**Kick-off: motorised magnetic roof mounts for thermal imagers**

Farmers, pest controllers and wildlife survey crews want a thermal imager on the vehicle roof, aimed from the cab, with no drilling and no marks on the paint. We will sell them a kit of two spider mounts on magnetic feet: a pan-tilt head for steady watching and a three-axis stabilised camera gimbal for slow driving. Each has its own wireless remote. We plan 200 kits a year. This is an upper-middle product: cost matters, but less than a mount that stays put.

**Carrying and aiming**
- Head: 2.2 kg, centred up to 30 mm above the underside of its mounting plate. Pan 21°/s, tilt 6°/s, 45° of tilt in all. It must hold its aim with the power off.
- Gimbal: 2.5 kg, as one imager or two devices. Pan 150°/s, roll and tilt 75°/s, tilt 90° either way.
- Both pan without end.

**On the roof**
- Painted sheet steel with pressed ribs up to 12 mm high and up to 3 mm of crown under the feet.
- Vehicle on a 15° slope; 1 g sideways from braking and ruts.
- Feet within a 550 mm circle. Each mount at most 4 kg without its imager, so that one person can lift it up.
- The head stays out in rain and dust: IP66. The gimbal is for dry nights.

**Power**
- Head: an 8-hour night on one charge, with both axes moving a tenth of the time.
- Gimbal: 3 hours of stabilising.

**Fits**
- Camera plates with a 38 mm dovetail and 45° flanks.
- Accessory rail to MIL-STD-1913, 21.2 mm wide, with 5.23 mm slots at 10.01 mm pitch.
- Head and gimbal must also go on a 1/4-20 tripod screw.

Processes and suppliers are open.

## Design

**What the roof and the imager ask**

The head's tilt drive has its hardest case at full tilt on the slope. The gimbal, with its load 353 mm above the roof, sets the grip of the feet. Masses below are estimates until the first kit is weighed.

**1. Six sprung feet instead of three**

Three feet sit evenly on any roof, but if one lets go the mount falls. I use six and accept that the legs must bend to follow the crown. A rigid frame could not follow a curve.

- Legs are 2.5 mm S355 steel, 25 mm wide. They swivel on M8 bolts, so feet can be set between ribs.
- Gimbal with load: 3.7 + 2.5 = 6.2 kg, or 61 N. With all of it at 353 mm, 1 g forward down a 15° slope gives 61 × 1.26 × 0.353 = 27.1 N·m. Weight returns 59 × 0.122 = 7.2 N·m. The two middle feet still press with 10 N each, so the rest asks 38 N of each rear magnet.
- A flat leg bends from the plate's edge, 142 mm from its foot: 3EI/L³ = 7 N/mm, or 21 N for 3 mm. A gimbal leg, taken as straight and 101 mm long beyond the flange, needs at most 60 N.
- The worst foot therefore needs up to 38 + 60 = 98 N. A gimbal leg yields at about 91 N (355 × 26 / 101), so its width or length must change before release. The 32 mm pot magnets are rated at 340 N bare on thick steel. A 1 mm rubber sole is there to protect the paint and costs much of that, as does thin roof sheet.
- Spacers of 14.5 mm put the legs 25.5 mm above the roof. Leg bolts pointing down from the head's plate would end 12.1 mm above a flat roof, so they point up. Their heads are now the lowest points between the feet, at 21.1 mm. As M8 × 16 with thin lock nuts, they end 1.5 mm below the turning head.

**2. A head that holds without current**

Direct-drive motors would need current all night to hold an unbalanced imager. Worms hold with none: module 0.8 on a 12 mm pitch diameter gives a lead angle of 3.8°.

- Tilt load: the imager's centre is 91 mm above the axis. 2.2 × 9.81 × 0.091 × sin(26° + 15°) = 1.3 N·m, and the rocker adds about 0.1.
- Tilt drive: 4.2 mN·m at full speed × 40 × 0.65 × 50 teeth × 0.37 = 2.0 N·m, rated at 1.7. A 1:10 gearbox would give about 0.6 and fail.
- Pan needs about 0.2 N·m on the slope, plus seal drag. Its 1:10 gearbox and 60-tooth wheel are rated at 0.55.
- At 700 steps of 18° a second, pan turns at 12,600 / 600 = 21°/s and tilt at 12,600 / 2,000 = 6.3°/s.
- Brass wheels run on stainless worms, each between two ball bearings that take its thrust.

**3. Keeping rain out of a head that turns**

The cell and board turn with the housing, so endless pan needs no slip ring. A lip seal runs on the turntable's 30 mm hub, and a soft gasket is squeezed from 2.5 to 2 mm at the seam.

The tilt shaft ends inside the cover, so its wheel can be pinned in the open. Trunnions are then screwed on from outside, with O-rings in the cover's walls. Switches act at 26° each way and hard stops at 28°.

**4. A gimbal that balances before it drives**

Worms at 6°/s cannot stabilise, so each gimbal axis has a direct-drive motor. At 0.4 N·m continuous it carries 2.5 kg only within 0.4 / (2.5 × 9.81) = 16 mm of balance. Five slides bring the load there:

| Slide | Travel |
|---|---|
| Pan arm | 35 mm |
| Roll arm | 39 mm |
| Tilt arm | 26 mm |
| Platform | 16 mm |
| Dovetail plate | 13.5 mm |

Lock studs on the first four run in recesses, so a slide whose stud is loosened by half a turn cannot fall out.

- The three axes meet at one point. The roll axis rises forward at 43°, which puts its motor 106 mm below that point. A level axis would put it straight behind the imager.
- All three motors share hub, shaft and rotor. Their 6901 bearings sit 13.5 mm apart. At 1 g the load alone puts 24.5 × 0.188 = 4.6 N·m on the pan pair, or 340 N a bearing.
- Slide latches hold each axis for balancing and transport.

**5. Holding a tall gimbal on a tripod thread**

One 1/4-20 screw under a 43 mm wide nylon column is a poor hold against 7.8 N·m from the imager. A stay is screwed to one side of the rear beam, 100 mm above the column's foot. The cradle's raised flanges keep that stay short.

The column's own nut lies 3 mm above its base: a tripod screw of about 5 mm would get 2 mm of thread there, under two turns, and no stay. So an aluminium boss, 8 mm thick, is held under the cradle's floor by two M6 screws. Its 1/4-20 thread takes gimbal, cradle and stay on the tripod together.

**6. Wires through the joints**

- Hollow shafts with 8 mm bores pass the harness with its plugs. It runs on in channels inside the arms.
- The pan slip ring has three 2 A ways for each pole, against 4.8 A peak for roll and tilt, and two for the bus.
- Roll and tilt have stop pins at 156°, so the harness cannot be wound up.
- The socket for a wired grip carries 3.3 V. Its lead has a different plug series from the 14.8 V supply, so the two cannot be swapped.

**7. Making 200 kits**

| Family | Process | What it asks |
|---|---|---|
| Steel bases, rocker, bracket | Laser, bending, powder coat | One sheet, 2.5 mm; one inside radius, 2.5 mm |
| Housings, chassis | Sintered PA12 | Slotted sockets between large pieces; bearing seats machined afterwards |
| Arms, clamps, motor pieces | Milled or turned aluminium, mostly anodised | 7075 for arms and most motor pieces, 6061 for most others |
| Shafts, worms | Turned stainless | Seats cut in one chucking |

Moulds and casting dies would have to be paid off over only 200 sets a year. Sintered pieces shrink unlike: the chassis pilots are 112 mm apart across the diagonal, so each has 1.0 mm of room along its slot and 0.4 across.

Bought: magnets, bearings, geared steppers, frameless motors, slip ring, cells, switches, displays and joysticks.

**Assembly and service**

1. Head: bond bearings and bushes into the chassis; fit worms, motors, cell and board.
2. Bring up the turntable with lower shell and pan wheel, and retain its shaft.
3. Pin the tilt wheel, set the switches, plug in the cover's leads and close it. Add trunnions, rocker and clamp, then screw the head to its plate and legs from below.
4. Gimbal: build each motor on the bench. Screw the tripod boss under the cradle. Close the body round the pan motor, pack and main board, then bolt it into the cradle.
5. Join the arms from pan to tilt, then add platform and clamps. Balance tilt, roll, then pan.
6. For service, four screws from behind release each motor, once its cap and board are off or, for pan, the body is open.

**Check against the brief**

| Target | Verdict |
|---|---|
| Head 2.2 kg on a 15° slope | Met by calculation: 1.4 of 1.7 N·m |
| Head speeds | By calculation 21.0 and 6.3°/s, with nothing to spare on pan; to be tested |
| Head tilt 45° | Met: 52° |
| Holds with power off | To be tested under vibration |
| Gimbal 2.5 kg | One imager of 1 to 2.5 kg in the inner clamp, or two of up to 1.25 kg each; balance to be tested |
| Gimbal speeds | To be tested; back EMF at 150°/s is about 0.42 × 2.6 = 1.1 V of 14.8 |
| Gimbal tilt 90° | Met by the joint, at 115° each way; clearance to be tried with each imager |
| Endless pan | Met on both |
| Ribs 12 mm | Met by calculation: under the head, 4.4 mm bolt heads, 3 mm of crown and (2.6 + 2.2) × 9.81 / (6 × 7) = 1.1 mm of sag in the loaded legs leave 25.5 − 4.4 − 3 − 1.1 = 17 mm. Bolts pointing down would leave 8 |
| Crown 3 mm and 1 g | Not shown: up to 98 N on the worst foot, where a gimbal leg yields at 91. Once those legs are changed, grip is to be tested on real roofs |
| No marks on the paint | To be tested, with grit under the soles and 1 g trying to slide them |
| Feet within 550 mm | Met: 483 and 438 mm |
| 4 kg each | About 2.6 and 3.7 kg, to be weighed |
| IP66 head | To be tested |
| Head 8 h | To be tested; with a converter of 85%, (2 × 2.5 W × 0.1 + 0.1 W) / 0.85 × 8 = 5.6 Wh of 7.4 |
| Gimbal 3 h | To be tested: 37 Wh allows 12 W |
| Plates, rail | Met as drawn: the head's 45° jaws open to 38.5 mm between their lips, the rail jaws shut to 21.4 mm, or closer by the draw bolt's nut, and its 5 mm shank enters the slot; the head takes a rail through the adapter plate and its clamp, which use up 16 of the 30 mm allowed to the imager's centre |
| Tripod | Met on the head, whose 1/4-20 thread is 12 mm deep; on the gimbal, the cradle's boss gives a tripod screw of about 5 mm its full 5 / 1.27 = 3.9 turns; hold and balance there are to be tested |
| Remotes from the cab | To be tested through the roof |
| Cost | Not costed; prices for 200 kits have to be gathered before release |

**Weak spots I accept, and some I don't**

- The gimbal is not sealed and must come in from rain.
- Its outer clamp carries only 0.8 kg alone.
- A flat leg yields at about 65 N on its foot (355 × 26 / 142), so wherever magnets hold harder they must be tipped off, not pulled by the leg. This one stays open: the feet need a tab or a tool for it, which isn't in the model yet.
- The head has no slip clutch. It counts steps, so a stall loses its position.

There is no safety tether, and this I can't accept: up to 6.2 kg could leave a moving roof. A plain strap on the base may tear the gimbal off its cradle, where only a nut over 3 mm of nylon and one M5 insert hold it. A fall and 1 g of braking over 1.2 m bring 61 × 1.41 × 1.2 = 103 J. A strap that stretches by 5% at 5 kN takes 5,000 × 0.06 / 2 = 150 J there, so it would pull with 5 × √(103 / 150) = 4.1 kN.

Before release each mount needs a tether to the vehicle that limits this pull, or that also holds what stands on the base. The strength of every link has to be worked out, and its rub on the paint tried. The model still lacks this tether.

design.py (build123d, millimetres) builds the pieces and their assembly, and ends with product, the parts list, where each made piece names the folder of its shop programs. Its other words: bodies: what moves as one, the first standing still; joins: how the copies of a body hold; joints: a tree, each at 0 in the pose drawn; couples: gears, screws, belts and cables; followers: pushed along until they touch; springs: their two ends; cables: drawn only; order: each copy with the way it comes from, and how far; show: about six seconds of the product at work; beside: lies by the product; yearly: how many are made in a year; spec: the ratings, loads, sizes and flows of such a product; drives: what moves each axis; tools: tool points with their payload. Part 1 of 4:

FILE: design.py
"""Two magnetic roof mounts for a thermal imager: a worm-driven pan-tilt head on six flat legs
and a three-axis brushless gimbal in a cradle on six cranked legs, each with its remote."""

import math
from contextlib import contextmanager
from functools import cache

from build123d import *


# ---- Feet, legs and bases
SHEET, BEND_R = 2.5, 2.5  # all steel sheet, and its inside radius
M3_CLEAR, M4_CLEAR, M5_CLEAR, M6_CLEAR, M8_CLEAR, TRIPOD_CLEAR = 3.4, 4.5, 5.5, 6.6, 8.5, 6.8
TIGHT, BONDED = -0.02, 0.03  # what a hole differs by from a pressed dowel, and from a ring that is bonded in it
M3_COARSE, SOCKET_SLOT = 3.6, 0.6  # between large sintered pieces, which shrink unlike: a screw's hole, and how far a pilot's socket is drawn out
TRIPOD = 6.35  # 1/4-20 UNC
PITCH = {2: 0.4, 2.5: 0.45, 3: 0.5, 4: 0.7, 5: 0.8, 6: 1, TRIPOD: 1.27}
BOOT_D, BOOT_H, POT_D, POT_TOP = 40, 12, 32, 11
SPACER_D, SPACER_H, FOOT_WASHER = 12, 14.5, 2
LEG_W, LEG_Z = 25, POT_TOP + SPACER_H
FLAT_LEG, FLAT_SPLAY = 150, 58
PLATE_W, PLATE_L, PLATE_BOLT_X, PLATE_BOLT_Y = 138, 104, 61, 44
PLATE_Z = LEG_Z + SHEET
PLATE_TOP = PLATE_Z + SHEET
CRANK_REACH, CRANK_KNEE, CRANK_ANKLE, CRANK_PAD, CRANK_SPLAY = 115, 26, 86, 30, 43
CRADLE_FLOOR, CRADLE_TOP, CRADLE_HALF, FLANGE_HALF = 33, 94, 27, 57
CRADLE_FRONT, CRADLE_REAR, CRADLE_HEEL = 60, -113, -78
CRADLE_BOLT_X, CRADLE_BOLT_Y, CRADLE_BOLT_PITCH = 46, -28, 72
SLOT_Y, SLOT_Z, SLOT_PITCH = 18, 67, 25
STAY_W, STAY_Y, STAY_BOLT_X, STAY_TOP, STAY_SCREW_Z, STAY_SLOT = 32, -59, 39, 144, 136, 21
BOSS_W, BOSS_L, BOSS_T, BOSS_SCREW_Y, BOSS_THREAD_Y = 36, 74, 8, 30, -14  # the last two from the column's axis

# ---- Pan-tilt head
HEAD, HEAD_R, WALL = 110, 14, 2.5
HEAD_FLOOR, HEAD_SEAM, HEAD_TOP, HEAD_CHAMFER = 43, 51, 91, 5
GASKET_T, GASKET_GAP, SEAL_WASHER = 2.5, 2, 0.8
TABLE_D, TABLE_TOP, TABLE_HUB = 88, 41, 30
TILT_Z, TILT_POSE, TILT_SWING = 100, 22, 26
HUMP_R, HUMP_X, HUMP_HALF, BAND_R, BAND_HALF = 42, -5, 28.5, 36, 5.25
SIDE_RIBS, SIDE_RIB_PITCH, SIDE_RIB_LOW = 15, 4, 62
PANEL_X, PANEL_Z, PANEL_W, PANEL_H = 2.5, 64.5, 73, 21
KEY_X, KEY_Z, KEY_PITCH, DISPLAY_X = 0.5, 66, 11.3, 27.5
POSTS = [(x, y) for x in (-47.5, 47.5) for y in (-30, 30)]
DECK_Z, DECK_T, PAN_BEARING_Z, PAN_SEAT = 63, 3.5, (63, 78), 24 + BONDED
MODULE, PAN_TEETH, TILT_TEETH, WORM_D, BACKLASH = 0.8, 60, 50, 12, 0.07
LEAD = math.pi * MODULE
LEAD_ANGLE = math.degrees(math.atan(MODULE / WORM_D))  # 3.8 degrees: the worms lock themselves
PAN_WHEEL_Z, PAN_WHEEL_W, PAN_WHEEL_BORE, PAN_WHEEL_SCREW_R = 58.5, 6, 17, 11.5
TILT_WHEEL_X, TILT_WHEEL_W, TILT_HUB_D, TILT_HUB_L = -20.4, 7, 20, 7
TILT_SHAFT_D, TILT_BUSH_D, TILT_SHAFT_HALF, TENON_W, TENON_L = 12, 15, 25.1, 4, 2.5
TRUNNION_D, TRUNNION_T, TRUNNION_SEAL, SEAL_BORE, TRUNNION_SCREWS = 13, 3, -5, 11, [(10.5, 6.5), (10.5, -6.5)]
PAN_WORM_X = (MODULE * PAN_TEETH + WORM_D) / 2 + 0.05
TILT_WORM_Z = TILT_Z - (MODULE * TILT_TEETH + WORM_D) / 2 - 0.05
WORM_TIP, WORM_COLLAR, WORM_END, WORM_SCREW, WORM_SCREW_AT = -9, 6, 14.5, 10, -70  # along the worm from the wheel's middle, and the screw's angle round it
LUG_FAR, LUG_NEAR, LUG_T, STEPPER_FACE, WORM_SEAT = WORM_TIP - 0.3, WORM_END + 0.3, 7, 21, 9 + BONDED
STEPPER_D, STEPPER_L, STEPPER_HOLES = 25, 29, 17
TOWER_LEFT, TOWER_RIGHT, TOWER_FOOT = (-30, -25), (15, 20), -34.5
TRIP_R, TRIP_PRESS, TILT_STOP, LIMIT_X, LIMIT_Y, LIMIT_Z, LIMIT_POST = 14, 0.8, 28, -9, 13.5, 114.5, 4
CABLE_HOLES = [(-41, -17), (41, -17)]
DECK_WINDOWS = [(8, 30, 28, 16), (2, -28, 19, 14), (28, -28, 9, 14), (-41.5, 7, 9, 30)]  # x, y, width and length, where the deck carries no drive
CELL_L, CELL_Y, CELL_Z = 68, -29.5, 77
HEAD_BOARD, HEAD_BOARD_Y, HEAD_BOARD_Z = (82, 34), -44.4, 68
HEAD_BOARD_HOLES = [(x, y) for x in (-37, 37) for y in (-13, 13)]
ROCKER_HALF, ROCKER_H, ROCKER_L, ROCKER_HUB = 29.5, 44, 44, 8.5
BRACKET_L, BRACKET_LOW, SIDE_SCREW_Y, SIDE_SCREW_H, BRACKET_PLAY = 50, 26, 12, 33, 1
CLAMP_Z = ROCKER_H + 2 * SHEET

# ---- Clamps and plates
DOVETAIL, DOVETAIL_LIP, JAW_H, JAW_T = 19.5, 3, 4.7, 6.5  # for 38 mm Arca-Swiss plates, 45 degree flanks
CLAMP_L, CLAMP_T, CLAMP_LEFT, CLAMP_RIGHT, CLAMP_ROOT, CLAMP_OPEN = 50, 12, -24.5, 17, -20.5, 24
CLAMP_SCREW_Y, CLAMP_PIN_Y, CLAMP_STUD_Z = 15, 16, 8
TONGUE_Z, TONGUE_T, TONGUE_W, TONGUE_L = 2.5, 3, 37, 12  # the jaw's guide
KNOB_D, KNOB_L, KNOB_NECK = 19, 16, 6.5
RAIL_HALF, RAIL_FLOOR, RAIL_TOP, RAIL_OUT, RAIL_L = 10.7, 7, 12.5, 16, 50  # for the 21.2 mm MIL-STD-1913 rail
RAIL_SCREW_Y, RAIL_PIN_Y, RAIL_PIN_Z, RAIL_BOLT_Z, RAIL_SEAT = 8, 17, 3.2, 6.5, 3.5
CAM_R, CAM_THROW, CAM_H = 5.75, 1.25, 10
CAM_X = -RAIL_OUT - CAM_R - CAM_THROW
PLATE_T, LOOSE_PLATE_L, LONG_PLATE_L, SAFETY_SCREW_Y = 9, 52, 70, 32

# ---- Gimbal motors; z runs along the axis from the gap between housing and rotor
MOTOR_D, MOTOR_BORE, CHAMBER_D, MOTOR_GAP, HOUSING_BACK, MOTOR_BACK = 53, 50.6, 37, 0.4, -17.5, -23
FLANGE_FACE, FLANGE_BACK, AXIS_BOARD_Z, HUB_TOP = -5.5, -10.5, -18.5, 6.5
BEARING_Z, BEARING_W, BEARING_D, SHAFT_D, SHAFT_BORE, NUT_H = (-13, 0.5), 6, 24, 12, 8, 2.5  # 6901 bearings
STATOR_Z, STATOR_D, STATOR_BORE, STACK, MAGNET_RING_D = -4, 43.6, 27, 10, 49.6
STOP_Z, STOP_RING_R, STOP_LUG_R, STOP_LUG_W, STOP_PIN_R, KEY_L, KEYWAY_L = -2, 7.9, 9.7, 4.4, 8.2, 6, 1.8
HOUSING_SCREW_R, SHAFT_SCREW_R, SHAFT_SCREW_AT, SHAFT_FLANGE_D = 22, 10.5, (45, 135, 235, 305), 27  # the shaft fits its rotor one way only
ENCODER_D, ENCODER_R = 16, 10  # the ring magnet, and where its sensor stands
AXIS_BOARD_D, AXIS_POST_R, AXIS_POST_D, PHASE_R, PHASE_AT = 35, 14.8, 5, 16.7, -58
CEILING, CHANNEL_Z, ROTOR_TOP, SADDLE_HALF, ROTOR_SEAM = 8.5, 12, 22, 18, 9
CAP_SCREWS, CAP_T, CAP_LIP, CAP_LIP_Y, BAR_SCREWS = [(x, y) for x in (-14.6, 14.6) for y in (-14, 14)], 3, 3, 14, [(0, -16), (0, 16)]
LOCK_Y, LOCK_Z, LOCK_L, LOCK_T, LOCK_FREE = 8, 17.5, 27, 4, 120
LOCK_OUT = -27  # the levers stand clear of the rotors, so that they can be drawn tight
WAVE_H = 0.7  # the latches' friction springs as fitted, half their free height
LATCH_W, LATCH_NOSE, LATCH_POST, LATCH_TAIL, LATCH_THROW, LATCH_WASHER_X, NOTCH_TOP = 5, 27.5, (31.5, 37.5), 51.5, 2.5, 45.5, 3
PAN_LATCH_X, PAN_LATCH_W, PAN_LATCH_T, PAN_LATCH_SCREW_Z, PAN_LATCH_THROW = 28.5, 9, 3.3, -13.5, 2.8

# ---- Gimbal arms
PAN_Z, CENTRE_Z, ROLL_RISE, ROLL_BACK, TILT_OUT = 168, 353, 43, 156, 84
ARM_W, ARM_T, RISER_T, RISER_FACE, ARM_WALL, ARM_COVER, ARM_CHAMFER, ARM_BLEND = 22, 10, 12, -8.5, 2.5, 1.5, 2.5, 8.5
ARM_END, ARM_NECK, COVER_END, CHANNEL_END, TAIL_END, TAIL_W = 16, 35, 43, 54, 66, 17  # from the motor's axis
ARM_FLOOR, RECESS_W, RECESS_DEEP, LEAD_Y, LEAD_W, TAIL_SCREW = 7, 5, 1, 6.5, 4, (44, -5.7)
PAN_TRAVEL, ROLL_TRAVEL, UPRIGHT_TRAVEL, PLATFORM_TRAVEL = (-26, 9), (-24, 15), (-20, 6), (-8, 8)  # of the balance slides
PAN_ARM_NOSE, ROLL_ARM_TAIL, ROLL_ELBOW_X, ROLL_ELBOW_S = 31, -50, 62, -76
BAR_TOP, BAR_BOTTOM, BAR_W, BAR_BACK, BAR_WAIST, BAR_SLOTS = -45, 62, 30, 6, 28, (38, 53)
TEE_NECK, TEE_HEAD, TEE_STEP, TEE_DEEP = 8, 13, 2.3, 6  # the balance slides
SENSOR_Y, SENSOR_BOARD = 43, (15, 22)
UPRIGHT_T, UPRIGHT_TOP, TRAY_LOW, TRAY_T, TRAY_END = 6, 26, -65, 11, -62  # from the point where the axes meet
PLATFORM_X, PLATFORM_Z, PLATFORM_W, PLATFORM_T = -32, -50, 46, 9
LONG_PLATE_X, BRIDGE_X, BRIDGE_L, BRIDGE_W, BRIDGE_T, RAIL_CLAMP_X = -29, -32, 110, 44, 6, (-75, 15)
BRIDGE_SCREW_X = (-14, 20)

# ---- Gimbal body
SKIN, COLUMN_W, COLUMN_L, COLUMN_Y, COLLAR_D, COLLAR_TOP = 2, 43, 46, -5, 58, 152
BODY_Z = CRADLE_FLOOR + SHEET
BEAM_HALF, BEAM_SLOPE, BEAM_PAD = 18, 7, CRADLE_HALF - SHEET
BEAM = [(-5, 155), (-112, 142), (-126, 112), (-110, 110), (-5, 123)]
DRUM_Y, DRUM_Z, DRUM_D, DRUM_X, DIAL_D, DIAL_L = 41, 157, 28, -21, 33, 14
COLLAR_SCREW_Z = 146
BODY_SCREWS = [(12, 122), (-102, 135), (-22, 41.5), (12, 41.5), (-32.5, COLLAR_SCREW_Z), (32.5, COLLAR_SCREW_Z)]  # the last two draw the collar shut
NECK_D, NECK_LOW, FOOT_D, FOOT_LOW, FOOT_FLAT = 49, 142, 53, 137.5, 25  # the pan housing inside the collar
MAIN_BOARD, MAIN_BOARD_HOLES = (60, 24), [(-26, 0), (26, 0)]
SLIP_RING_D, SLIP_RING_Z, PACK_Z = 12.5, 131, 46

# ---- Remotes
REMOTE_W, REMOTE_L, REMOTE_H, REMOTE_SEAM, REMOTE_R, REMOTE_WALL = 40, 115, 24, 12, 18, 1.6
REMOTE_STICK_Y, REMOTE_SCREEN_Y, REMOTE_KEY_D, REMOTE_BAY_Y = 15, 43, 9, -14
REMOTE_KEYS = [(12.4 * (k - (n - 1) / 2), -11 * (4 - n)) for n in (3, 2, 1) for k in range(n)]
REMOTE_BOARD, REMOTE_BOARD_Z, REMOTE_SCREWS = (34, 100), 14, [(-11, 31), (11, 31), (-9, -45), (9, -45)]
GRIP_W, GRIP_L, GRIP_HEAD_W, GRIP_HEAD_L, GRIP_HEAD_T, GRIP_FACE, GRIP_SLOPE = 28, 38, 35, 60, 19, (0, 3, 88), 10
GRIP_STICK, GRIP_KEYS, GRIP_SCREEN_Y, GRIP_PAD = (-4.5, -15), [(10.5, -8.5), (9.5, -19.5)], 13, (25, 62)
GRIP_BOARD, GRIP_BOARD_Z, GRIP_BOARD_HOLES = (29, 52), -8.5, [(-9, -2.7), (4, -2.7)]
GRIP_SCREWS, GRIP_CELL_Z = [(-10.5, 9), (-10.5, 58)], 3.5
GRIP_TAB_Y, GRIP_TAB_L, GRIP_TAB_Z = 8, 22, (-4.7, -3.5)

# ---- Sockets on the boards: x, y and the way that the wires leave
PLUG_H, GRIP_PLUG_H, AXIS_LEADS = 1.8, 4.5, AXIS_BOARD_Z - 2
AXIS_PLUGS = {"power in": (8.6, -1.6, 0), "bus in": (8.6, 7, 0), "power out": (-10, 1.6, 0), "bus out": (-9.6, -7, 0), "phases": (0, 11.5, 0)}
SENSOR_PLUG = (2.8, 6, 90)
HEAD_PLUGS = {"pan": (26, -11, 90), "tilt": (-26, -11, 90), "cell": (-16, -11, 90), "charge": (36, 2, 0), "rear limit": (4, -11, 90), "front limit": (-12, 13, 270), "keys": (-24, -6), "display": (DISPLAY_X, -6)}
MAIN_PLUGS = {"pack": (-17.5, -7.5), "pan power": (-24, 7.5, 90), "pan bus": (-14.5, 7.5, 90), "ring power": (-5, 7.5, 90), "ring bus": (-17, 0.3, 90), "dial": (19, -1, 0), "key": (19, -8, 0), "grip": (20, 7.5)}
REMOTE_PLUG, GRIP_PLUGS = (0, 31, 90), {"cell": (-3, 4, 90), "screen": (9, 17, 90)}

ADD, CUT, KEEP = Mode.ADD, Mode.SUBTRACT, Mode.INTERSECT
X, Y, Z = Vector(1, 0, 0), Vector(0, 1, 0), Vector(0, 0, 1)


# ======================================================================== Features
def polar(r, angle):
    return r * math.cos(math.radians(angle)), r * math.sin(math.radians(angle))


def block(xs, ys, zs, mode=ADD):
    with Locations(tuple(sum(span) / 2 for span in (xs, ys, zs))):
        Box(*(abs(b - a) for a, b in (xs, ys, zs)), mode=mode)


def rod(d, at, way, length, mode=ADD):
    add(Solid.make_cylinder(d / 2, length, Plane(at, z_dir=way)), mode=mode)


def hole(d, at, way, depth):
    rod(d, at, way, depth, CUT)


def tap_drill(d):
    return round((d - PITCH[d]) * 20) / 20


def pilot_drill(d):
    return round((d - 0.2) * 20) / 20


def reamed(d, at, way, depth):
    """A reamed hole, with its drill running on for 0.6."""
    rod(d, at, way, depth, CUT)
    rod(pilot_drill(d), at, way, depth + 0.6, CUT)


def threaded(d, at, way, depth):
    """A thread that runs through."""
    rod(d, at, way, depth, CUT)


def tapped(d, at, way, depth):
    """A blind thread, with its tap drill running on for two pitches."""
    rod(d, at, way, depth, CUT)
    rod(tap_drill(d), at, way, depth + 2 * PITCH[d], CUT)


def sunk(d, at, way, depth):
    """A clearance hole with the countersink of an ISO 10642 head."""
    rod(d + 0.4, at, way, depth, CUT)
    add(Solid.make_cone(1.12 * d, d / 2, 0.62 * d, Plane(at, z_dir=way)), mode=CUT)


def recess_line(at, along, travel):
    """The ends of the groove in which a lock stud's tip, drawn at the point given, limits a slide's travel."""
    return [Vector(at) - along * (end - math.copysign(RECESS_W - 4, end) / 2) for end in travel]


def recess(ends, way):
    plane = Plane((ends[0] + ends[1]) / 2, x_dir=ends[1] - ends[0], z_dir=way)
    pad((ends[1] - ends[0]).length + RECESS_W, RECESS_W, RECESS_W / 2 - 0.01, 0, RECESS_DEEP, plane=plane, mode=CUT)


def broken(points):
    """A closed outline in which a point's third number is the chamfer at that corner."""
    out = []
    for before, point, after in zip(points[-1:] + points[:-1], points, points[1:] + points[:1]):
        for other in (before, after) if len(point) > 2 else ():
            share = point[2] / math.dist(point[:2], other[:2])
            out.append(tuple(p + (o - p) * share for p, o in zip(point[:2], other[:2])))
        out += [point] * (len(point) == 2)
    return out


def outline(points, plane=Plane.XY):
    """A sketch through the points; a point's third number is the radius of that corner."""
    with BuildSketch(plane) as sketch:
        with BuildLine():
            Polyline(*[p[:2] for p in points], close=True)
        make_face()
        for x, y, radius in (p for p in points if len(p) > 2):
            fillet(sketch.vertices().sort_by_distance((x, y, 0))[0], radius)
    return sketch.sketch


def prism(points, plane, low, high, mode=ADD):
    extrude(outline(points, plane.offset(low)), high - low, dir=plane.z_dir, mode=mode)


def rounded(w, l, r, plane=Plane.XY, at=(0, 0), turn=0):
    with BuildSketch(plane) as sketch:
        with Locations(at):
            RectangleRounded(w, l, r, rotation=turn)
    return sketch.sketch


def pad(w, l, r, low, high, at=(0, 0), plane=Plane.XY, mode=ADD, turn=0):
    extrude(rounded(w, l, r, plane.offset(low), at, turn), high - low, dir=plane.z_dir, mode=mode)


def disc(d, plane, at=(0, 0)):
    with BuildSketch(plane) as sketch:
        with Locations(at):
            Circle(d / 2)
    return sketch.sketch


def hexagon(flats, low, high, mode=ADD):
    prism([polar(flats / math.sqrt(3), 60 * k) for k in range(6)], Plane.XY, low, high, mode)


def turned(profile, mode=ADD):
    """Revolves (radius, z, chamfer) points about z."""
    revolve(outline(broken(profile), Plane.XZ), Axis.Z, mode=mode)


def beside(path, gap):
    """The polyline that runs gap to the left of path."""
    ways = [(Vector(b) - Vector(a)).normalized() for a, b in zip(path, path[1:])]
    lefts = [Z.cross(way) for way in ways]
    return [tuple(Vector(p) + (a + b) * (gap / (1 + a.dot(b))))[:2] for p, a, b in zip(path, lefts[:1] + lefts, lefts + lefts[-1:])]


def folded(path, low, high):
    """Sheet along path, its mid line in x and z, from y = low to high."""
    sides = []
    for side in (1, -1):
        turns = [(Vector(b) - Vector(a)).cross(Vector(c) - Vector(b)).Z * side for a, b, c in zip(path, path[1:], path[2:])]
        line = beside(path, side * SHEET / 2)
        sides += [line[0], *((*p, BEND_R + SHEET * (t < 0)) for p, t in zip(line[1:], turns)), line[-1]][::side]
    prism(sides, Plane.XZ, -high, -low)


def mirrored(half):
    """A full outline from its right half."""
    return half + [(-p[0], *p[1:]) for p in half[::-1]]


# ======================================================================== Standard parts
@cache
def make_screw(kind, d, length):
    with BuildPart() as screw:
        tip = [(0, -length), (d / 2, -length, 0.1 * d)]
        if kind == "ISO7380":
            across, high = {4: (7.6, 2.2), 5: (9.5, 2.75), 6: (10.5, 3.3), TRIPOD: (11, 3.4), 8: (14, 4.4)}[d]
            with BuildSketch(Plane.XZ):
                with BuildLine():
                    Polyline((0.2 * across, high), (0, high), (0, -length), (0.4 * d, -length), (d / 2, 0.1 * d - length), (d / 2, 0), (across / 2, 0), (across / 2, 0.15 * high))
                    RadiusArc((across / 2, 0.15 * high), (0.2 * across, high), -0.5 * across)
                make_face()
            revolve(axis=Axis.Z)
            hexagon(0.62 * d, 0.35 * high, high, CUT)
        elif kind == "ISO10642":
            turned([*tip, (d / 2, -0.62 * d), (1.12 * d, 0), (0, 0)])
            hexagon(0.62 * d, -0.45 * d, 0, CUT)
        elif kind == "TAPPING":
            turned([(0, -length), (0.1 * d, -length), (d / 2, 0.8 * d - length), (d / 2, 0), (0.95 * d, 0), (0.95 * d, 0.83 * d, 0.3 * d), (0, 0.83 * d)])
            for w, l in ((0.5, 0.1), (0.1, 0.5)):
                block((-w * d, w * d), (-l * d, l * d), (0.35 * d, d), CUT)
        else:
            across, high = {2: (3.8, 2), 2.5: (4.5, 2.5), 3: (5.5, 3)}[d]
            turned([*tip, (d / 2, 0), (across / 2, 0), (across / 2, high, 0.15), (0, high)])
            hexagon(0.75 * d, 0.45 * high, high, CUT)
    return screw.part


@cache
def make_ring(bore, d, high):
    """Washers, shims, ring magnets and coil springs."""
    with BuildPart() as ring:
        turned([(bore / 2, 0), (d / 2, 0), (d / 2, high), (bore / 2, high)])
    return ring.part


@cache
def make_pin(d, low, high):
    """Dowels and studs."""
    with BuildPart() as pin:
        turned([(0, low), (d / 2, low, 0.1 * d), (d / 2, high, 0.1 * d), (0, high)])
    return pin.part


@cache
def make_set_screw(d, length):
    with BuildPart() as screw:
        add(make_pin(d, -length, 0))
        hexagon(d / 2, -0.6 * d, 0, CUT)
    return screw.part


@cache
def make_nut(d, flats, high, collar=0):
    with BuildPart() as nut:
        hexagon(flats, 0, high)
        turned([(0, 0), (0.49 * flats, 0), (0.6 * flats, 0.06 * flats), (0.6 * flats, high - 0.06 * flats), (0.49 * flats, high), (0, high)], KEEP)
        if collar:
            turned([(0, high), (0.47 * flats, high), (0.4 * flats, high + collar), (0, high + collar)])
        hole(d, (0, 0, 0), Z, high + collar)
    return nut.part


@cache
def make_bush(bore, d, flange, length):
    with BuildPart() as bush:
        turned([(bore / 2, -length), (d / 2, -length, 0.3), (d / 2, 0), (flange / 2, 0), (flange / 2, 1), (bore / 2, 1)])
    return bush.part


@cache
def make_outer_ring(inner, d, wide):
    """Of a sealed ball bearing."""
    land = d / 2 - min(1.45, 0.08 * d)
    with BuildPart() as ring:
        turned([(inner / 2 + 0.05, 0.3), (land, 0.3), (land, 0), (d / 2, 0, 0.15), (d / 2, wide, 0.15), (land, wide), (land, wide - 0.3), (inner / 2 + 0.05, wide - 0.3)])
    return ring.part


@cache
def make_spring_pin(d, length):
    with BuildPart() as pin:
        turned([(0.3 * d, -length), (d / 2, -length, 0.1 * d), (d / 2, 0, 0.1 * d), (0.3 * d, 0)])
        block((-0.06 * d, 0.06 * d), (-d, 0), (-length, 0), CUT)
    return pin.part


@cache
def make_o_ring(bore):
    with BuildPart() as ring:
        Torus(bore / 2 + 0.75, 0.75)
    return ring.part


@cache
def make_board(w, l, t, holes, d=2.4, r=2):
    with BuildPart() as board:
        pad(w, l, r, 0, t)
        for x, y in holes:
            hole(d, (x, y, 0), Z, t)
    return board.part


# ======================================================================== Feet and bases
@cache
def make_pot_magnet():
    with BuildPart() as pot:
        turned([(3, 1), (POT_D / 2, 1), (POT_D / 2, POT_TOP, 0.8), (3, POT_TOP)])
    return pot.part


@cache
def make_magnet_boot():
    with BuildPart() as boot:
        turned([(0, 0), (BOOT_D / 2, 0, 1), (BOOT_D / 2 - 0.5, BOOT_H, 1), (POT_D / 2 - 1, BOOT_H, 0.4), (POT_D / 2 - 1, POT_TOP), (POT_D / 2, POT_TOP), (POT_D / 2, 1), (0, 1)])
    return boot.part


SPACER = [(M6_CLEAR / 2, 0), (SPACER_D / 2, 0, 0.4), (SPACER_D / 2, SPACER_H, 0.4), (M6_CLEAR / 2, SPACER_H)]


@cache
def make_foot_spacer():
    with BuildPart() as spacer:
        turned(SPACER)
    return spacer.part


@cache
def make_centre_plate():
    with BuildPart() as plate:
        with BuildSketch():
            RectangleRounded(PLATE_W, PLATE_L, 8)
            with GridLocations(2 * PLATE_BOLT_X, PLATE_BOLT_Y, 2, 3):
                Circle(M8_CLEAR / 2, mode=CUT)
            Circle(TRIPOD_CLEAR / 2, mode=CUT)
        extrude(amount=SHEET)
    return plate.part


@cache
def make_flat_leg():
    with BuildPart() as leg:
        with BuildSketch():
            with Locations((FLAT_LEG / 2, 0)):
                SlotCenterToCenter(FLAT_LEG, LEG_W)
            Circle(M8_CLEAR / 2, mode=CUT)
            with Locations((FLAT_LEG, 0)):
                Circle(M6_CLEAR / 2, mode=CUT)
        extrude(amount=SHEET)
    return leg.part


CRANK_HIGH, CRANK_LOW = CRADLE_TOP - 1.5 * SHEET, LEG_Z + SHEET / 2
CRANK_PATH = [(-LEG_W / 2, CRANK_HIGH), (CRANK_KNEE, CRANK_HIGH), (CRANK_ANKLE, CRANK_LOW), (CRANK_REACH + CRANK_PAD / 2, CRANK_LOW)]


@cache
def make_cranked_leg():
    with BuildPart() as leg:
        folded([(-LEG_W, CRANK_HIGH), *CRANK_PATH[1:3], (CRANK_REACH + CRANK_PAD, CRANK_LOW)], -CRANK_PAD, CRANK_PAD)
        with BuildSketch():
            with Locations((CRANK_REACH / 2, 0)):
                SlotCenterToCenter(CRANK_REACH, LEG_W)
            Circle(M8_CLEAR / 2, mode=CUT)
            with Locations((CRANK_REACH, 0)):
                Circle(CRANK_PAD / 2)
                Circle(M6_CLEAR / 2, mode=CUT)
        extrude(amount=CRADLE_TOP, mode=KEEP)
    return leg.part


CRADLE_PATH = mirrored([(CRADLE_HALF - SHEET / 2, CRADLE_FLOOR + SHEET / 2), (CRADLE_HALF - SHEET / 2, CRADLE_TOP - SHEET / 2), (FLANGE_HALF, CRADLE_TOP - SHEET / 2)])
CRADLE_PATH = CRADLE_PATH[3:] + CRADLE_PATH[:3]
CRADLE_BOLTS = [(side * CRADLE_BOLT_X, CRADLE_BOLT_Y + row * CRADLE_BOLT_PITCH) for side in (1, -1) for row in (-1, 0, 1)]


@cache
def make_cradle():
    with BuildPart() as cradle:
        folded(CRADLE_PATH, CRADLE_REAR, CRADLE_FRONT)
        prism([(CRADLE_HEEL, 0), (CRADLE_HEEL, 46), (CRADLE_REAR, 70), (CRADLE_REAR - 9, 70), (CRADLE_REAR - 9, 0)], Plane.YZ, -FLANGE_HALF, FLANGE_HALF, CUT)
        pad(2 * FLANGE_HALF, CRADLE_FRONT - CRADLE_REAR, 10, 0, CRADLE_TOP, (0, (CRADLE_FRONT + CRADLE_REAR) / 2), mode=KEEP)
        for k in range(4):
            pad(31, 11, 3.5, -FLANGE_HALF, FLANGE_HALF, (SLOT_Y - k * SLOT_PITCH, SLOT_Z), Plane.YZ, CUT, -45)
        for x, y in CRADLE_BOLTS:
            hole(M8_CLEAR, (x, y, CRADLE_TOP), -Z, SHEET)
        hole(M6_CLEAR, (-STAY_BOLT_X, STAY_Y, CRADLE_TOP), -Z, SHEET)
        hole(3, (-STAY_BOLT_X, STAY_Y - 24, CRADLE_TOP), -Z, SHEET)
        hole(TRIPOD_CLEAR, (0, COLUMN_Y, CRADLE_FLOOR), Z, SHEET)
        for side in (1, -1):
            hole(M6_CLEAR, (0, COLUMN_Y + side * BOSS_SCREW_Y, CRADLE_FLOOR), Z, SHEET)
    return cradle.part


STAY_PATH = [(STAY_BOLT_X + 12, CRADLE_TOP + SHEET / 2), (BEAM_PAD + SHEET / 2, CRADLE_TOP + SHEET / 2), (BEAM_PAD + SHEET / 2, STAY_TOP)][::-1]


@cache
def make_stay():
    with BuildPart() as stay:
        folded(STAY_PATH, -STAY_W / 2, STAY_W / 2)
        pad(2 * STAY_PATH[-1][0], STAY_W, 14, 0, STAY_TOP, mode=KEEP)
        pad(STAY_W, 2 * STAY_TOP, 5, 0, FLANGE_HALF, plane=Plane.YZ, mode=KEEP)
        hole(M6_CLEAR, (STAY_BOLT_X, 0, CRADLE_TOP), Z, SHEET)
        with BuildSketch(Plane.YZ):
            with Locations((0, STAY_SCREW_Z + 1 - STAY_SLOT / 2)):
                SlotCenterToCenter(STAY_SLOT, M5_CLEAR, rotation=90)
            with Locations((0, STAY_SCREW_Z - STAY_SLOT - 6.5)):
                Circle(1.5)
        extrude(amount=FLANGE_HALF, mode=CUT)
    return stay.part


@cache
def make_tripod_boss():
    """Under the cradle's floor; it takes gimbal, cradle and stay on a tripod together."""
    with BuildPart() as boss:
        pad(BOSS_W, BOSS_L, 5, -BOSS_T, 0)
        hole(12, (0, 0, 0), -Z, BOSS_T)  # way of the column's screw
        threaded(TRIPOD, (0, BOSS_THREAD_Y, 0), -Z, BOSS_T)  # 1/4-20
        for side in (1, -1):
            threaded(6, (0, side * BOSS_SCREW_Y, 0), -Z, BOSS_T)
    return boss.part


# ======================================================================== Pan-tilt head
PAN_WORM = Plane((PAN_WORM_X, 0, PAN_WHEEL_Z), x_dir=-X, z_dir=Y)  # z along the worm, x toward its wheel
TILT_WORM = Plane((TILT_WHEEL_X, 0, TILT_WORM_Z), x_dir=Z, z_dir=Y)
HEAD_BOARD_AT = Plane((0, HEAD_BOARD_Y, HEAD_BOARD_Z), x_dir=X, z_dir=-Y)
WHEEL_SEAT, RING_TOP = PAN_WHEEL_Z - PAN_WHEEL_W / 2, PAN_BEARING_Z[1] + 5
PAN_WHEEL_SCREWS = [polar(PAN_WHEEL_SCREW_R, 120 * k) for k in range(3)]
SHAFT_TOP = RING_TOP - 0.3  # so that the washer clamps the bearings' inner rings
TURNTABLE = [(0, PLATE_TOP), (TABLE_D / 2, PLATE_TOP, 0.8), (TABLE_D / 2, TABLE_TOP, 0.8), (39, TABLE_TOP), (39, HEAD_FLOOR - 0.7, 0.4), (TABLE_HUB / 2, HEAD_FLOOR - 0.7),
             (TABLE_HUB / 2, WHEEL_SEAT, 1), (PAN_WHEEL_BORE / 2 - 0.01, WHEEL_SEAT), (PAN_WHEEL_BORE / 2 - 0.01, DECK_Z, 0.3), (7.5, DECK_Z), (7.5, SHAFT_TOP, 0.5), (0, SHAFT_TOP)]


@cache
def make_turntable():
    with BuildPart() as table:
        turned(TURNTABLE)
        tapped(TRIPOD, (0, 0, PLATE_TOP), Z, 12)  # 1/4-20 tripod socket
        tapped(6, (0, 0, SHAFT_TOP), -Z, 12)
        for x, y in PAN_WHEEL_SCREWS:
            tapped(3, (x, y, WHEEL_SEAT), -Z, 7)
    return table.part


BEARING_SPACER = [(7.55, PAN_BEARING_Z[0] + 5, 0.2), (8.8, PAN_BEARING_Z[0] + 5, 0.2), (8.8, PAN_BEARING_Z[1], 0.2), (7.55, PAN_BEARING_Z[1])]


@cache
def make_bearing_spacer():
    with BuildPart() as spacer:
        turned(BEARING_SPACER)
    return spacer.part


@cache
def make_lower_shell():
    with BuildPart() as shell:
        for inset, mode in ((0, ADD), (WALL, CUT)):
            pad(HEAD - 2 * inset, HEAD - 2 * inset, HEAD_R - inset, HEAD_SEAM - 2 + inset / 2, HEAD_SEAM, mode=mode)
            loft([rounded(HEAD - 6 - inset, HEAD - 6 - inset, HEAD_R - 3, Plane.XY.offset(HEAD_FLOOR + inset)),
                  rounded(HEAD - 2 * inset, HEAD - 2 * inset, HEAD_R - inset, Plane.XY.offset(HEAD_SEAM - 2 + inset / 2))], mode=mode)
        with BuildPart() as lip:  # locates gasket and cover
            for inset, low, high, mode in ((1.5, -2, 0, ADD), (WALL + 0.3, 0, 4.5, ADD), (WALL + 1.6, -2, 4.5, CUT)):
                pad(HEAD - 2 * inset, HEAD - 2 * inset, HEAD_R - inset, HEAD_SEAM + low, HEAD_SEAM + high, mode=mode)
        rod(42, (0, 0, HEAD_FLOOR), Z, 6)  # seat of the lip seal
        turned([(0, HEAD_FLOOR), (TABLE_HUB / 2 + 0.6, HEAD_FLOOR), (TABLE_HUB / 2 + 0.6, HEAD_FLOOR + 2), (18.5, HEAD_FLOOR + 2), (18.5, HEAD_FLOOR + 5.5), (19, HEAD_FLOOR + 6), (0, HEAD_FLOOR + 6)], CUT)
        for x, y in POSTS:
            rod(8.6, (x, y, HEAD_FLOOR + 4), Z, DECK_Z - HEAD_FLOOR - 4)
            rod(5.4, (x, y, DECK_Z), Z, 1.5)  # pilot for the chassis
            hole(M3_CLEAR, (x, y, HEAD_FLOOR), Z, DECK_Z)
            hole(6, (x, y, HEAD_FLOOR), Z, DECK_Z - 4 - HEAD_FLOOR)
    return shell.part


@cache
def make_shell_gasket():
    with BuildPart() as gasket:  # 30 Shore A, squeezed by a fifth
        pad(HEAD, HEAD, HEAD_R, 0, GASKET_T)
        pad(HEAD - 2 * WALL, HEAD - 2 * WALL, HEAD_R - WALL, 0, GASKET_T, mode=CUT)
    return gasket.part


def hump(radius, left, right, low, mode):
    extrude(disc(2 * radius, Plane.YZ.offset(left), (0, TILT_Z)) & outline([(-50, TILT_Z), (50, TILT_Z), (50, 200), (-50, 200)], Plane.YZ.offset(left)), right - left, dir=X, mode=mode)
    block((left, right), (-radius, radius), (low, TILT_Z), mode)


@cache
def make_upper_shell():
    left, right, rim = HUMP_X - HUMP_HALF, HUMP_X + HUMP_HALF, HEAD_SEAM + GASKET_GAP
    with BuildPart() as shell:
        pad(HEAD, HEAD, HEAD_R, rim, HEAD_TOP)
        chamfer(shell.edges().group_by(Axis.Z)[-1], HEAD_CHAMFER)
        hump(HUMP_R, left, -BAND_HALF, HEAD_TOP, ADD)
        hump(HUMP_R, BAND_HALF, right, HEAD_TOP, ADD)
        fillet([e for e in shell.edges().filter_by(Plane.YZ) if e.center().Z > HEAD_TOP + 1], 1)
        hump(BAND_R, -BAND_HALF, BAND_HALF, HEAD_TOP, ADD)
        block((-BAND_HALF, BAND_HALF), (-BAND_R - 3, BAND_R + 3), (HEAD_TOP, TILT_Z - 1))
        with BuildPart(mode=CUT) as room:
            pad(HEAD - 2 * WALL, HEAD - 2 * WALL, HEAD_R - WALL, rim, HEAD_TOP - WALL)
            chamfer(room.edges().group_by(Axis.Z)[-1], HEAD_CHAMFER - 1.4)
            hump(HUMP_R - WALL, left + 3, -BAND_HALF - WALL, HEAD_TOP - WALL, ADD)
            hump(HUMP_R - WALL, BAND_HALF + WALL, right - 3, HEAD_TOP - WALL, ADD)
            hump(BAND_R - WALL, left + 3, right - 3, HEAD_TOP - WALL, ADD)
        for x, y in POSTS:
            rod(7, (x, y, DECK_Z + DECK_T), Z, HEAD_TOP - 3.5 - DECK_Z - DECK_T)
            block((x, math.copysign(HEAD / 2 - 1, x)), (y - 1, y + 1), (DECK_Z + DECK_T + 1, HEAD_TOP - HEAD_CHAMFER))
            hole(2.3, (x, y, DECK_Z + DECK_T), Z, 11)
        for x, way in ((left, X), (right, -X)):  # the trunnions' O-rings run here
            hole(TRUNNION_D + 0.3, (x, 0, TILT_Z), way, 3)
            add(Solid.make_cone(TRUNNION_D / 2 + 0.65, TRUNNION_D / 2 + 0.15, 0.5, Plane((x, 0, TILT_Z), z_dir=way)), mode=CUT)
        with Locations((0, 0, (SIDE_RIB_LOW + HEAD_TOP) / 2)):
            with GridLocations(HEAD, SIDE_RIB_PITCH, 2, SIDE_RIBS):  # ribs on both sides
                Box(1.2, SIDE_RIB_PITCH / 2, HEAD_TOP - SIDE_RIB_LOW, mode=CUT)
        pad(PANEL_W + 0.4, PANEL_H + 0.4, 2.2, HEAD / 2 - 0.6, HEAD / 2, (PANEL_X, PANEL_Z), Plane.XZ, CUT)
        pad(18, 9, 1.5, HEAD / 2 - WALL, HEAD / 2, (DISPLAY_X, KEY_Z), Plane.XZ, CUT)
        pad(8, 2, 0.9, HEAD / 2 - WALL, HEAD / 2, (-24, KEY_Z), Plane.XZ, CUT)  # for the keypad's tail
        pad(12.1, 6.1, 2.5, -HEAD / 2, WALL - HEAD / 2, (4, 78), Plane.XZ, CUT)  # USB-C socket
    return shell.part


@cache
def make_chassis():
    # Its seats are printed 0.4 small, then bored and reamed; they are drawn to size
    top, stop = DECK_Z + DECK_T, polar(TRIP_R, TILT_STOP)[1] + 1.5
    with BuildPart() as chassis:
        pad(103, 75, 4, DECK_Z, top, (0, -3))
        rod(31, (0, 0, DECK_Z), Z, RING_TOP - DECK_Z)
        prism(mirrored([(17, top), (17, TILT_Z + 17, 3), (stop, TILT_Z + 17, 1), (stop, TILT_Z + 10, 1)]), Plane.YZ, *TOWER_LEFT)  # its horns stop the trip pin
        prism(mirrored([(17, top), (10, TILT_Z + 11, 9)]), Plane.YZ, *TOWER_RIGHT)
        for ys in ((-15, -9), (9, 15)):  # ribs of the right tower
            prism([(TOWER_RIGHT[1], top), (TOWER_RIGHT[1] + 3, top), (TOWER_RIGHT[1] + 3, HEAD_TOP - 6), (TOWER_RIGHT[1], HEAD_TOP - 4)], Plane.XZ, *ys)
        block((PAN_WORM_X - 7, PAN_WORM_X + 8), (LUG_FAR - LUG_T, LUG_FAR), (PAN_WHEEL_Z - 7.5, DECK_Z))
        block((PAN_WORM_X - 7, PAN_WORM_X + 8), (LUG_NEAR, STEPPER_FACE), (PAN_WHEEL_Z - 12, PAN_WHEEL_Z + 12.5))
        block((TOWER_FOOT, TOWER_LEFT[1]), (-17, STEPPER_FACE), (top, HEAD_TOP - WALL - 1))  # a portal under the left tower, over the worm's way in
        for ys in ((LUG_FAR - LUG_T, LUG_FAR), (LUG_NEAR, STEPPER_FACE)):  # two walls carry the tilt worm, and box the towers to the pan bearings
            block((TOWER_FOOT, TOWER_RIGHT[1]), ys, (top, TILT_WORM_Z + 12.5))
        block((TILT_WHEEL_X - 7, TILT_WHEEL_X + 7), (-40.5, -23), (DECK_Z - 3, DECK_Z))  # keels close the deck under the screw's way and under the motor
        block((TILT_WHEEL_X - 13, TILT_WHEEL_X + 13), (25.5, 34.5), (DECK_Z - 6, DECK_Z))
        for side in (1, -1):  # posts of the limit switches, which are set in their wide holes
            block((LIMIT_X, LIMIT_X + LIMIT_POST), (side * 11.2, side * 19.5), (top, LIMIT_Z + 6.5))
            for z in (-3.25, 3.25):
                hole(3, (LIMIT_X, side * LIMIT_Y, LIMIT_Z + z), X, LIMIT_POST)
        for x in (-14, 18):  # clips of the cell
            block((x - 4, x + 4), (CELL_Y - 10.7, CELL_Y + 10.7), (top, CELL_Z + 3))
        hole(18.4, (-40, CELL_Y, CELL_Z), X, 80)
        for side in (1, -1):  # its end stops
            block((side * (CELL_L / 2 + 0.3), side * (CELL_L / 2 + 2.8)), (CELL_Y - 4, CELL_Y + 4), (top, CELL_Z - 4))
        for x, z in HEAD_BOARD_HOLES[::2]:
            block((x - 3, x + 3), (HEAD_BOARD_Y + 2, HEAD_BOARD_Y + 6), (HEAD_BOARD_Z + z - 3, HEAD_BOARD_Z - z + 3))
        for x, z in HEAD_BOARD_HOLES:
            rod(5.5, (x, HEAD_BOARD_Y, HEAD_BOARD_Z + z), Y, 3)
            hole(1.7, (x, HEAD_BOARD_Y, HEAD_BOARD_Z + z), Y, 6)
        hole(MODULE * (TILT_TEETH + 2) + 1.6, (TOWER_LEFT[1], 0, TILT_Z), X, TILT_WHEEL_W + 2.1)
        block((PAN_WORM_X - 7.3, PAN_WORM_X + 10), (LUG_FAR, LUG_NEAR), (DECK_Z, top), CUT)
        pad(LUG_NEAR - LUG_FAR, 14.8, 3, TOWER_FOOT - 3, TILT_WHEEL_X, ((LUG_FAR + LUG_NEAR) / 2, TILT_WORM_Z), Plane.YZ, CUT)
        block((TILT_WHEEL_X - 2.8, TILT_WHEEL_X + 2.8), (-45, STEPPER_FACE - 4), (DECK_Z, top + 1), CUT)  # way of the lower motor screw
        for worm in (PAN_WORM, TILT_WORM):
            x, _, z = worm.origin
            hole(WORM_D + 2 * MODULE + 1.2, (x, LUG_FAR, z), Y, LUG_NEAR - LUG_FAR)
            hole(WORM_SEAT, (x, WORM_TIP - 4, z), Y, 40)  # seats of the 684 bearings, with a shoulder behind the far one
            hole(6.5, (x, LUG_FAR - LUG_T, z), Y, LUG_T)
            hole(STEPPER_D + 1, (x, STEPPER_FACE, z), Y, STEPPER_L)
            for up in (-STEPPER_HOLES / 2, STEPPER_HOLES / 2):
                hole(2.9, (x, LUG_NEAR, z + up), Y, 8)
                hole(5, (x, STEPPER_FACE - 4, z + up), -Y, STEPPER_FACE - 4 - LUG_FAR)
                block((x - 2.5, x + 2.5), (LUG_NEAR, STEPPER_FACE - 4), (z + up, z + 2 * up), CUT)
                hole(3.6, (x, LUG_FAR, z + up), -Y, 40)  # way for the hex key
        for near, far in (TOWER_LEFT, TOWER_RIGHT):
            hole(TILT_BUSH_D + BONDED, (near, 0, TILT_Z), X, far - near)
        hole(21.5, (0, 0, DECK_Z), Z, 30)
        hole(PAN_SEAT + 1, (0, 0, RING_TOP), Z, 10)
        for z in PAN_BEARING_Z:  # seats of the 6802 bearings
            hole(PAN_SEAT, (0, 0, z), Z, 5)
        for x, y, w, l in DECK_WINDOWS:
            pad(w, l, 3, DECK_Z, top, (x, y), mode=CUT)
        for x, y in CABLE_HOLES:
            hole(10, (x, y, DECK_Z), Z, DECK_T)
        for x, y in POSTS:
            hole(M3_CLEAR, (x, y, DECK_Z), Z, DECK_T)
        with BuildSketch(Plane.XY.offset(DECK_Z)):  # the pilots' sockets point inward, and keep the lower shell's seal on the pan axis
            for x, y in POSTS:
                with Locations((x, y)):
                    SlotCenterToCenter(SOCKET_SLOT, 5.8, rotation=math.copysign(45, x * y))
        extrude(amount=1.8, mode=CUT)
    return chassis.part


WORM_R, WORM_ROOT = WORM_D / 2 + MODULE, WORM_D / 2 - 1.25 * MODULE
WORM_NOSE, WORM_HUB = 2.7, WORM_ROOT - 0.2  # the noses bear on the bearings' inner rings
WORM = [(2, WORM_TIP), (WORM_NOSE, WORM_TIP), (WORM_NOSE, WORM_TIP + 1), (WORM_HUB, WORM_TIP + 1), (WORM_HUB, WORM_TIP + 2), (WORM_R, WORM_TIP + 2), (WORM_R, WORM_COLLAR),
        (WORM_HUB, WORM_COLLAR), (WORM_HUB, WORM_END - 1, 0.3), (WORM_NOSE, WORM_END - 1), (WORM_NOSE, WORM_END), (2, WORM_END)]


def worm_gap(r):
    """Half the width of the worm's groove at radius r."""
    return LEAD / 4 + BACKLASH / 2 + (r - WORM_D / 2) * math.tan(math.radians(20))


@cache
def make_worm():
    """Module 0.8, one start, right hand."""
    section = outline([(r, side * worm_gap(r)) for r, side in ((WORM_ROOT, -1), (WORM_R + 0.2, -1), (WORM_R + 0.2, 1), (WORM_ROOT, 1))], Plane.XZ)
    groove = Solid.sweep(section.face(), Wire([Edge.make_helix(LEAD, LEAD, WORM_D / 2)]), is_frenet=True)
    with BuildPart() as worm:
        turned(WORM)
        for turn in range(-4, 3):
            add(Pos(0, 0, turn * LEAD) * groove, mode=CUT)
        threaded(3, (*polar(WORM_R, WORM_SCREW_AT), WORM_SCREW), (*polar(-1, WORM_SCREW_AT), 0), WORM_R)
    return worm.part


def wheel_twist(teeth, width):
    return math.degrees(width * math.tan(math.radians(LEAD_ANGLE)) / (MODULE * teeth / 2))


def pitch_radius(teeth):
    return MODULE * teeth / 2 / math.cos(math.radians(LEAD_ANGLE))


def toothed(teeth, width):
    """A helical involute wheel about z, centred on z = 0, with a tooth on +x."""
    pitch = pitch_radius(teeth)
    base, root, tip = pitch * math.cos(math.radians(20)), pitch - 1.25 * MODULE, pitch + MODULE
    involute = lambda r: math.tan(math.acos(base / r)) - math.acos(base / r)
    half = lambda r: math.degrees((LEAD / 4 - BACKLASH / 2) / pitch + involute(pitch) - involute(r))
    edges = []
    for k in range(teeth):
        middle = 360 * k / teeth - wheel_twist(teeth, width) / 2
        rise, fall = ([Vector(*polar(r, middle + side * half(r)), -width / 2) for r in (root, pitch, tip)] for side in (-1, 1))
        edges += [Edge.make_three_point_arc(*rise), Edge.make_line(rise[2], fall[2]), Edge.make_three_point_arc(*fall[::-1]),
                  Edge.make_line(fall[0], (*polar(root, middle + 360 / teeth - half(root)), -width / 2))]
    add(Solid.extrude_linear_with_rotation(Face(Wire(edges)), (0, 0, 0), (0, 0, width), wheel_twist(teeth, width)))


@cache
def make_pan_wheel():
    with BuildPart() as wheel:
        toothed(PAN_TEETH, PAN_WHEEL_W)
        hole(PAN_WHEEL_BORE, (0, 0, -PAN_WHEEL_W), Z, 2 * PAN_WHEEL_W)
        for x, y in PAN_WHEEL_SCREWS:
            sunk(3, (x, y, PAN_WHEEL_W / 2), -Z, PAN_WHEEL_W)
    return wheel.part


CROSS_PIN_Z = (TILT_WHEEL_W + TILT_HUB_L) / 2


@cache
def make_tilt_wheel():
    with BuildPart() as wheel:
        toothed(TILT_TEETH, TILT_WHEEL_W)
        rod(TILT_HUB_D, (0, 0, TILT_WHEEL_W / 2), Z, TILT_HUB_L)
        hole(TILT_SHAFT_D, (0, 0, -TILT_WHEEL_W / 2), Z, TILT_WHEEL_W + TILT_HUB_L)
        hole(3, (0, TILT_HUB_D / 2, CROSS_PIN_Z), -Y, TILT_HUB_D)  # for the spring pin
        reamed(3 + TIGHT, (-TRIP_R, 0, TILT_WHEEL_W / 2), -Z, TILT_WHEEL_W)
    return wheel.part


CHEEK_LEFT, CHEEK_RIGHT = HUMP_X - ROCKER_HALF, HUMP_X + ROCKER_HALF
SHAFT_ENDS = (HUMP_X - TILT_SHAFT_HALF, HUMP_X + TILT_SHAFT_HALF)
TILT_SHAFT = [(0, SHAFT_ENDS[0]), (TILT_SHAFT_D / 2 - 0.01, SHAFT_ENDS[0], 0.4), (TILT_SHAFT_D / 2 - 0.01, SHAFT_ENDS[1], 0.4), (0, SHAFT_ENDS[1])]

@cache
def make_tilt_shaft():
    """It ends inside the cover, so that its wheel is pinned in the open."""
    with BuildPart() as shaft:
        turned(TILT_SHAFT)
        for end, way in zip(SHAFT_ENDS, (1, -1)):
            block((-TILT_SHAFT_D, TILT_SHAFT_D), (-TENON_W / 2, TENON_W / 2), (end, end + way * (TENON_L + 0.2)), CUT)
            tapped(5, (0, 0, end), Z * way, 12)
        hole(3, (0, TILT_SHAFT_D / 2, TILT_WHEEL_X + CROSS_PIN_Z), -Y, TILT_SHAFT_D)
    return shaft.part


TRUNNION_FACE, EAR_R = TILT_SHAFT_HALF - ROCKER_HALF - SHEET, 4.5
TRUNNION = [(0, TRUNNION_FACE - TENON_L), (5.8, TRUNNION_FACE - TENON_L, 0.5), (5.8, TRUNNION_FACE), (TRUNNION_D / 2, TRUNNION_FACE, 0.2), (TRUNNION_D / 2, TRUNNION_SEAL - 1), (SEAL_BORE / 2, TRUNNION_SEAL - 1),
            (SEAL_BORE / 2, TRUNNION_SEAL + 1), (TRUNNION_D / 2, TRUNNION_SEAL + 1), (TRUNNION_D / 2, 0), (17.5, 0), (17.5, TRUNNION_T), (0, TRUNNION_T)]


@cache
def make_trunnion():
    """An M5 screw draws it on to the shaft's end, with its tenon in the slot; two countersunk screws tie its flange to the rocker's cheek."""
    with BuildPart() as trunnion:
        turned(TRUNNION)
        with BuildSketch(Plane.XY.offset(TRUNNION_T)):
            Circle(ROCKER_HUB)
            (up, apart), _ = TRUNNION_SCREWS
            add(outline([(-2, -8.2), (up + EAR_R, -apart - EAR_R - 0.5, EAR_R), (up + EAR_R, apart + EAR_R + 0.5, EAR_R), (-2, 8.2)]))
        extrude(amount=-TRUNNION_D, mode=KEEP)
        for side in (1, -1):
            block((-TRUNNION_D, TRUNNION_D), (side * (TENON_W / 2 - 0.015), side * TRUNNION_D), (TRUNNION_FACE - TENON_L, TRUNNION_FACE), CUT)
        sunk(5, (0, 0, TRUNNION_T), -Z, TRUNNION_D)
        for x, y in TRUNNION_SCREWS:
            sunk(3, (x, y, TRUNNION_T), -Z, TRUNNION_T)
    return trunnion.part


def channel_path(half, high, low):
    return [(HUMP_X - half - SHEET / 2, low), (HUMP_X - half - SHEET / 2, high + SHEET / 2), (HUMP_X + half + SHEET / 2, high + SHEET / 2), (HUMP_X + half + SHEET / 2, low)]


ROCKER_PATH = channel_path(ROCKER_HALF, ROCKER_H, -1)
BRACKET_PATH = channel_path(ROCKER_HALF + SHEET + BRACKET_PLAY, ROCKER_H + SHEET, BRACKET_LOW)


@cache
def make_rocker():
    with BuildPart() as rocker:
        folded(ROCKER_PATH, -ROCKER_L / 2, ROCKER_L / 2)
        prism(mirrored([(ROCKER_HUB + 1.5, -1), (ROCKER_L / 2, 24), (ROCKER_L / 2, CLAMP_Z)]), Plane.YZ, -HEAD, HEAD, KEEP)
        hole(TRUNNION_D + 0.4, (-HEAD / 2, 0, 0), X, HEAD)  # the cheeks straddle the trunnions
        block((-HEAD, HEAD), (-TRUNNION_D / 2 - 0.2, TRUNNION_D / 2 + 0.2), (-2, 0), CUT)
        for side in (1, -1):
            for x, way in ((CHEEK_LEFT - SHEET, X), (CHEEK_RIGHT + SHEET, -X)):
                threaded(3, (x, side * SIDE_SCREW_Y, SIDE_SCREW_H), way, SHEET)
                threaded(3, (x, side * TRUNNION_SCREWS[0][1], TRUNNION_SCREWS[0][0]), way, SHEET)
            hole(M4_CLEAR, (0, side * CLAMP_SCREW_Y, ROCKER_H), Z, SHEET)
    return rocker.part


@cache
def make_bracket():
    with BuildPart() as bracket:
        folded(BRACKET_PATH, -BRACKET_L / 2, BRACKET_L / 2)
        pad(BRACKET_L, 60, 4, -HEAD, HEAD, (0, BRACKET_LOW + 30), Plane.YZ, KEEP)
        for side in (1, -1):
            hole(M3_CLEAR, (-HEAD / 2, side * SIDE_SCREW_Y, SIDE_SCREW_H), X, HEAD)
            hole(M4_CLEAR, (0, side * CLAMP_SCREW_Y, CLAMP_Z), -Z, SHEET)
    return bracket.part


@cache
def make_stepper():
    with BuildPart() as motor:
        turned([(2.03, 2), (3.7, 2), (3.7, STEPPER_FACE - WORM_END - 4), (4.47, STEPPER_FACE - WORM_END - 4), (4.47, 0), (STEPPER_D / 2, 0, 0.3), (STEPPER_D / 2, -16), (12, -16), (12, -17), (STEPPER_D / 2, -17), (STEPPER_D / 2, -STEPPER_L, 1), (0, -STEPPER_L), (0, -6), (2.03, -6)])
        for side in (1, -1):
            hole(2.5, (0, side * STEPPER_HOLES / 2, 0), -Z, 5)
    return motor.part


@cache
def make_stepper_shaft():
    with BuildPart() as shaft:
        turned([(0, -5.9), (1.985, -5.9), (1.985, 34, 0.3), (0, 34)])
        block((1.5, 3), (-2, 2), (STEPPER_FACE - WORM_END + 1, 34), CUT)
    return shaft.part


@cache
def make_lip_seal():
    with BuildPart() as seal:
        turned([(18.65, 0), (18.65, 4, 0.3), (17.3, 4), (17.3, 1.2), (16.3, 1.2), (16, 3.6), (TABLE_HUB / 2 - 0.3, 2.8), (15.5, 0)])
    return seal.part


@cache
def make_limit_switch():
    """Its plunger points to -y."""
    with BuildPart() as switch:
        block((-6.4, 6.4), (-3.7, 2.3), (0, 5.8))
        block((-3.6, -0.2), (-4.7, -3.7), (0.7, 5.1))
        block((-2.95, -0.85), (-4.7, -1.45), (1.35, 4.45), CUT)
        for x in (-5, 0, 5):
            block((x - 0.4, x + 0.4), (0, 5), (2.6, 3.2))
        for x in (-3.25, 3.25):
            hole(2.3, (x, 0, 0), Z, 5.8)
    return switch.part


@cache
def make_limit_plunger():
    """The trip pin switches it at the end of the tilt, and meets the hard stop after 1.2 of its 1.8 of travel."""
    with BuildPart() as plunger:
        block((-2.9, -0.9), (polar(TRIP_R, TILT_SWING)[1] + 1.5 - TRIP_PRESS - LIMIT_Y, -3.25), (1.4, 4.4))
    return plunger.part


@cache
def make_front_keypad():
    with BuildPart() as keypad:
        pad(PANEL_W, PANEL_H, 2, 0, 0.6)
        for k in (-1, 0, 1):
            loft([disc(d, Plane.XY.offset(z), (KEY_X - PANEL_X + k * KEY_PITCH, KEY_Z - PANEL_Z)) for d, z in ((9.5, 0.6), (8, 1.2))])
        pad(18, 9, 1.5, 0, 0.6, (DISPLAY_X - PANEL_X, KEY_Z - PANEL_Z), mode=CUT)
    return keypad.part


@cache
def make_bubble_level():
    with BuildPart() as level:
        rod(15, (0, 0, 0), X, 14)
        chamfer(level.edges().filter_by(GeomType.CIRCLE), 0.6)
        split(bisect_by=Plane.XY)
    return level.part


@cache
def make_usb_socket():
    with BuildPart() as socket:
        pad(15, 9, 3.5, 0, 1.5)
        pad(12, 6, 2.5, -10, 0)
        pad(8.4, 2.6, 1.2, -5, 0.5, mode=CUT)
    return socket.part


# ======================================================================== Clamps
def dovetail_jaw(root, back, low, floor):
    """Section of a jaw whose 45 degree flank starts at root on the floor."""
    lip = root + math.copysign(DOVETAIL_LIP, root - back)
    return [(root, low), (root, floor), (lip, floor + DOVETAIL_LIP), (lip, floor + JAW_H), (back, floor + JAW_H), (back, low)]
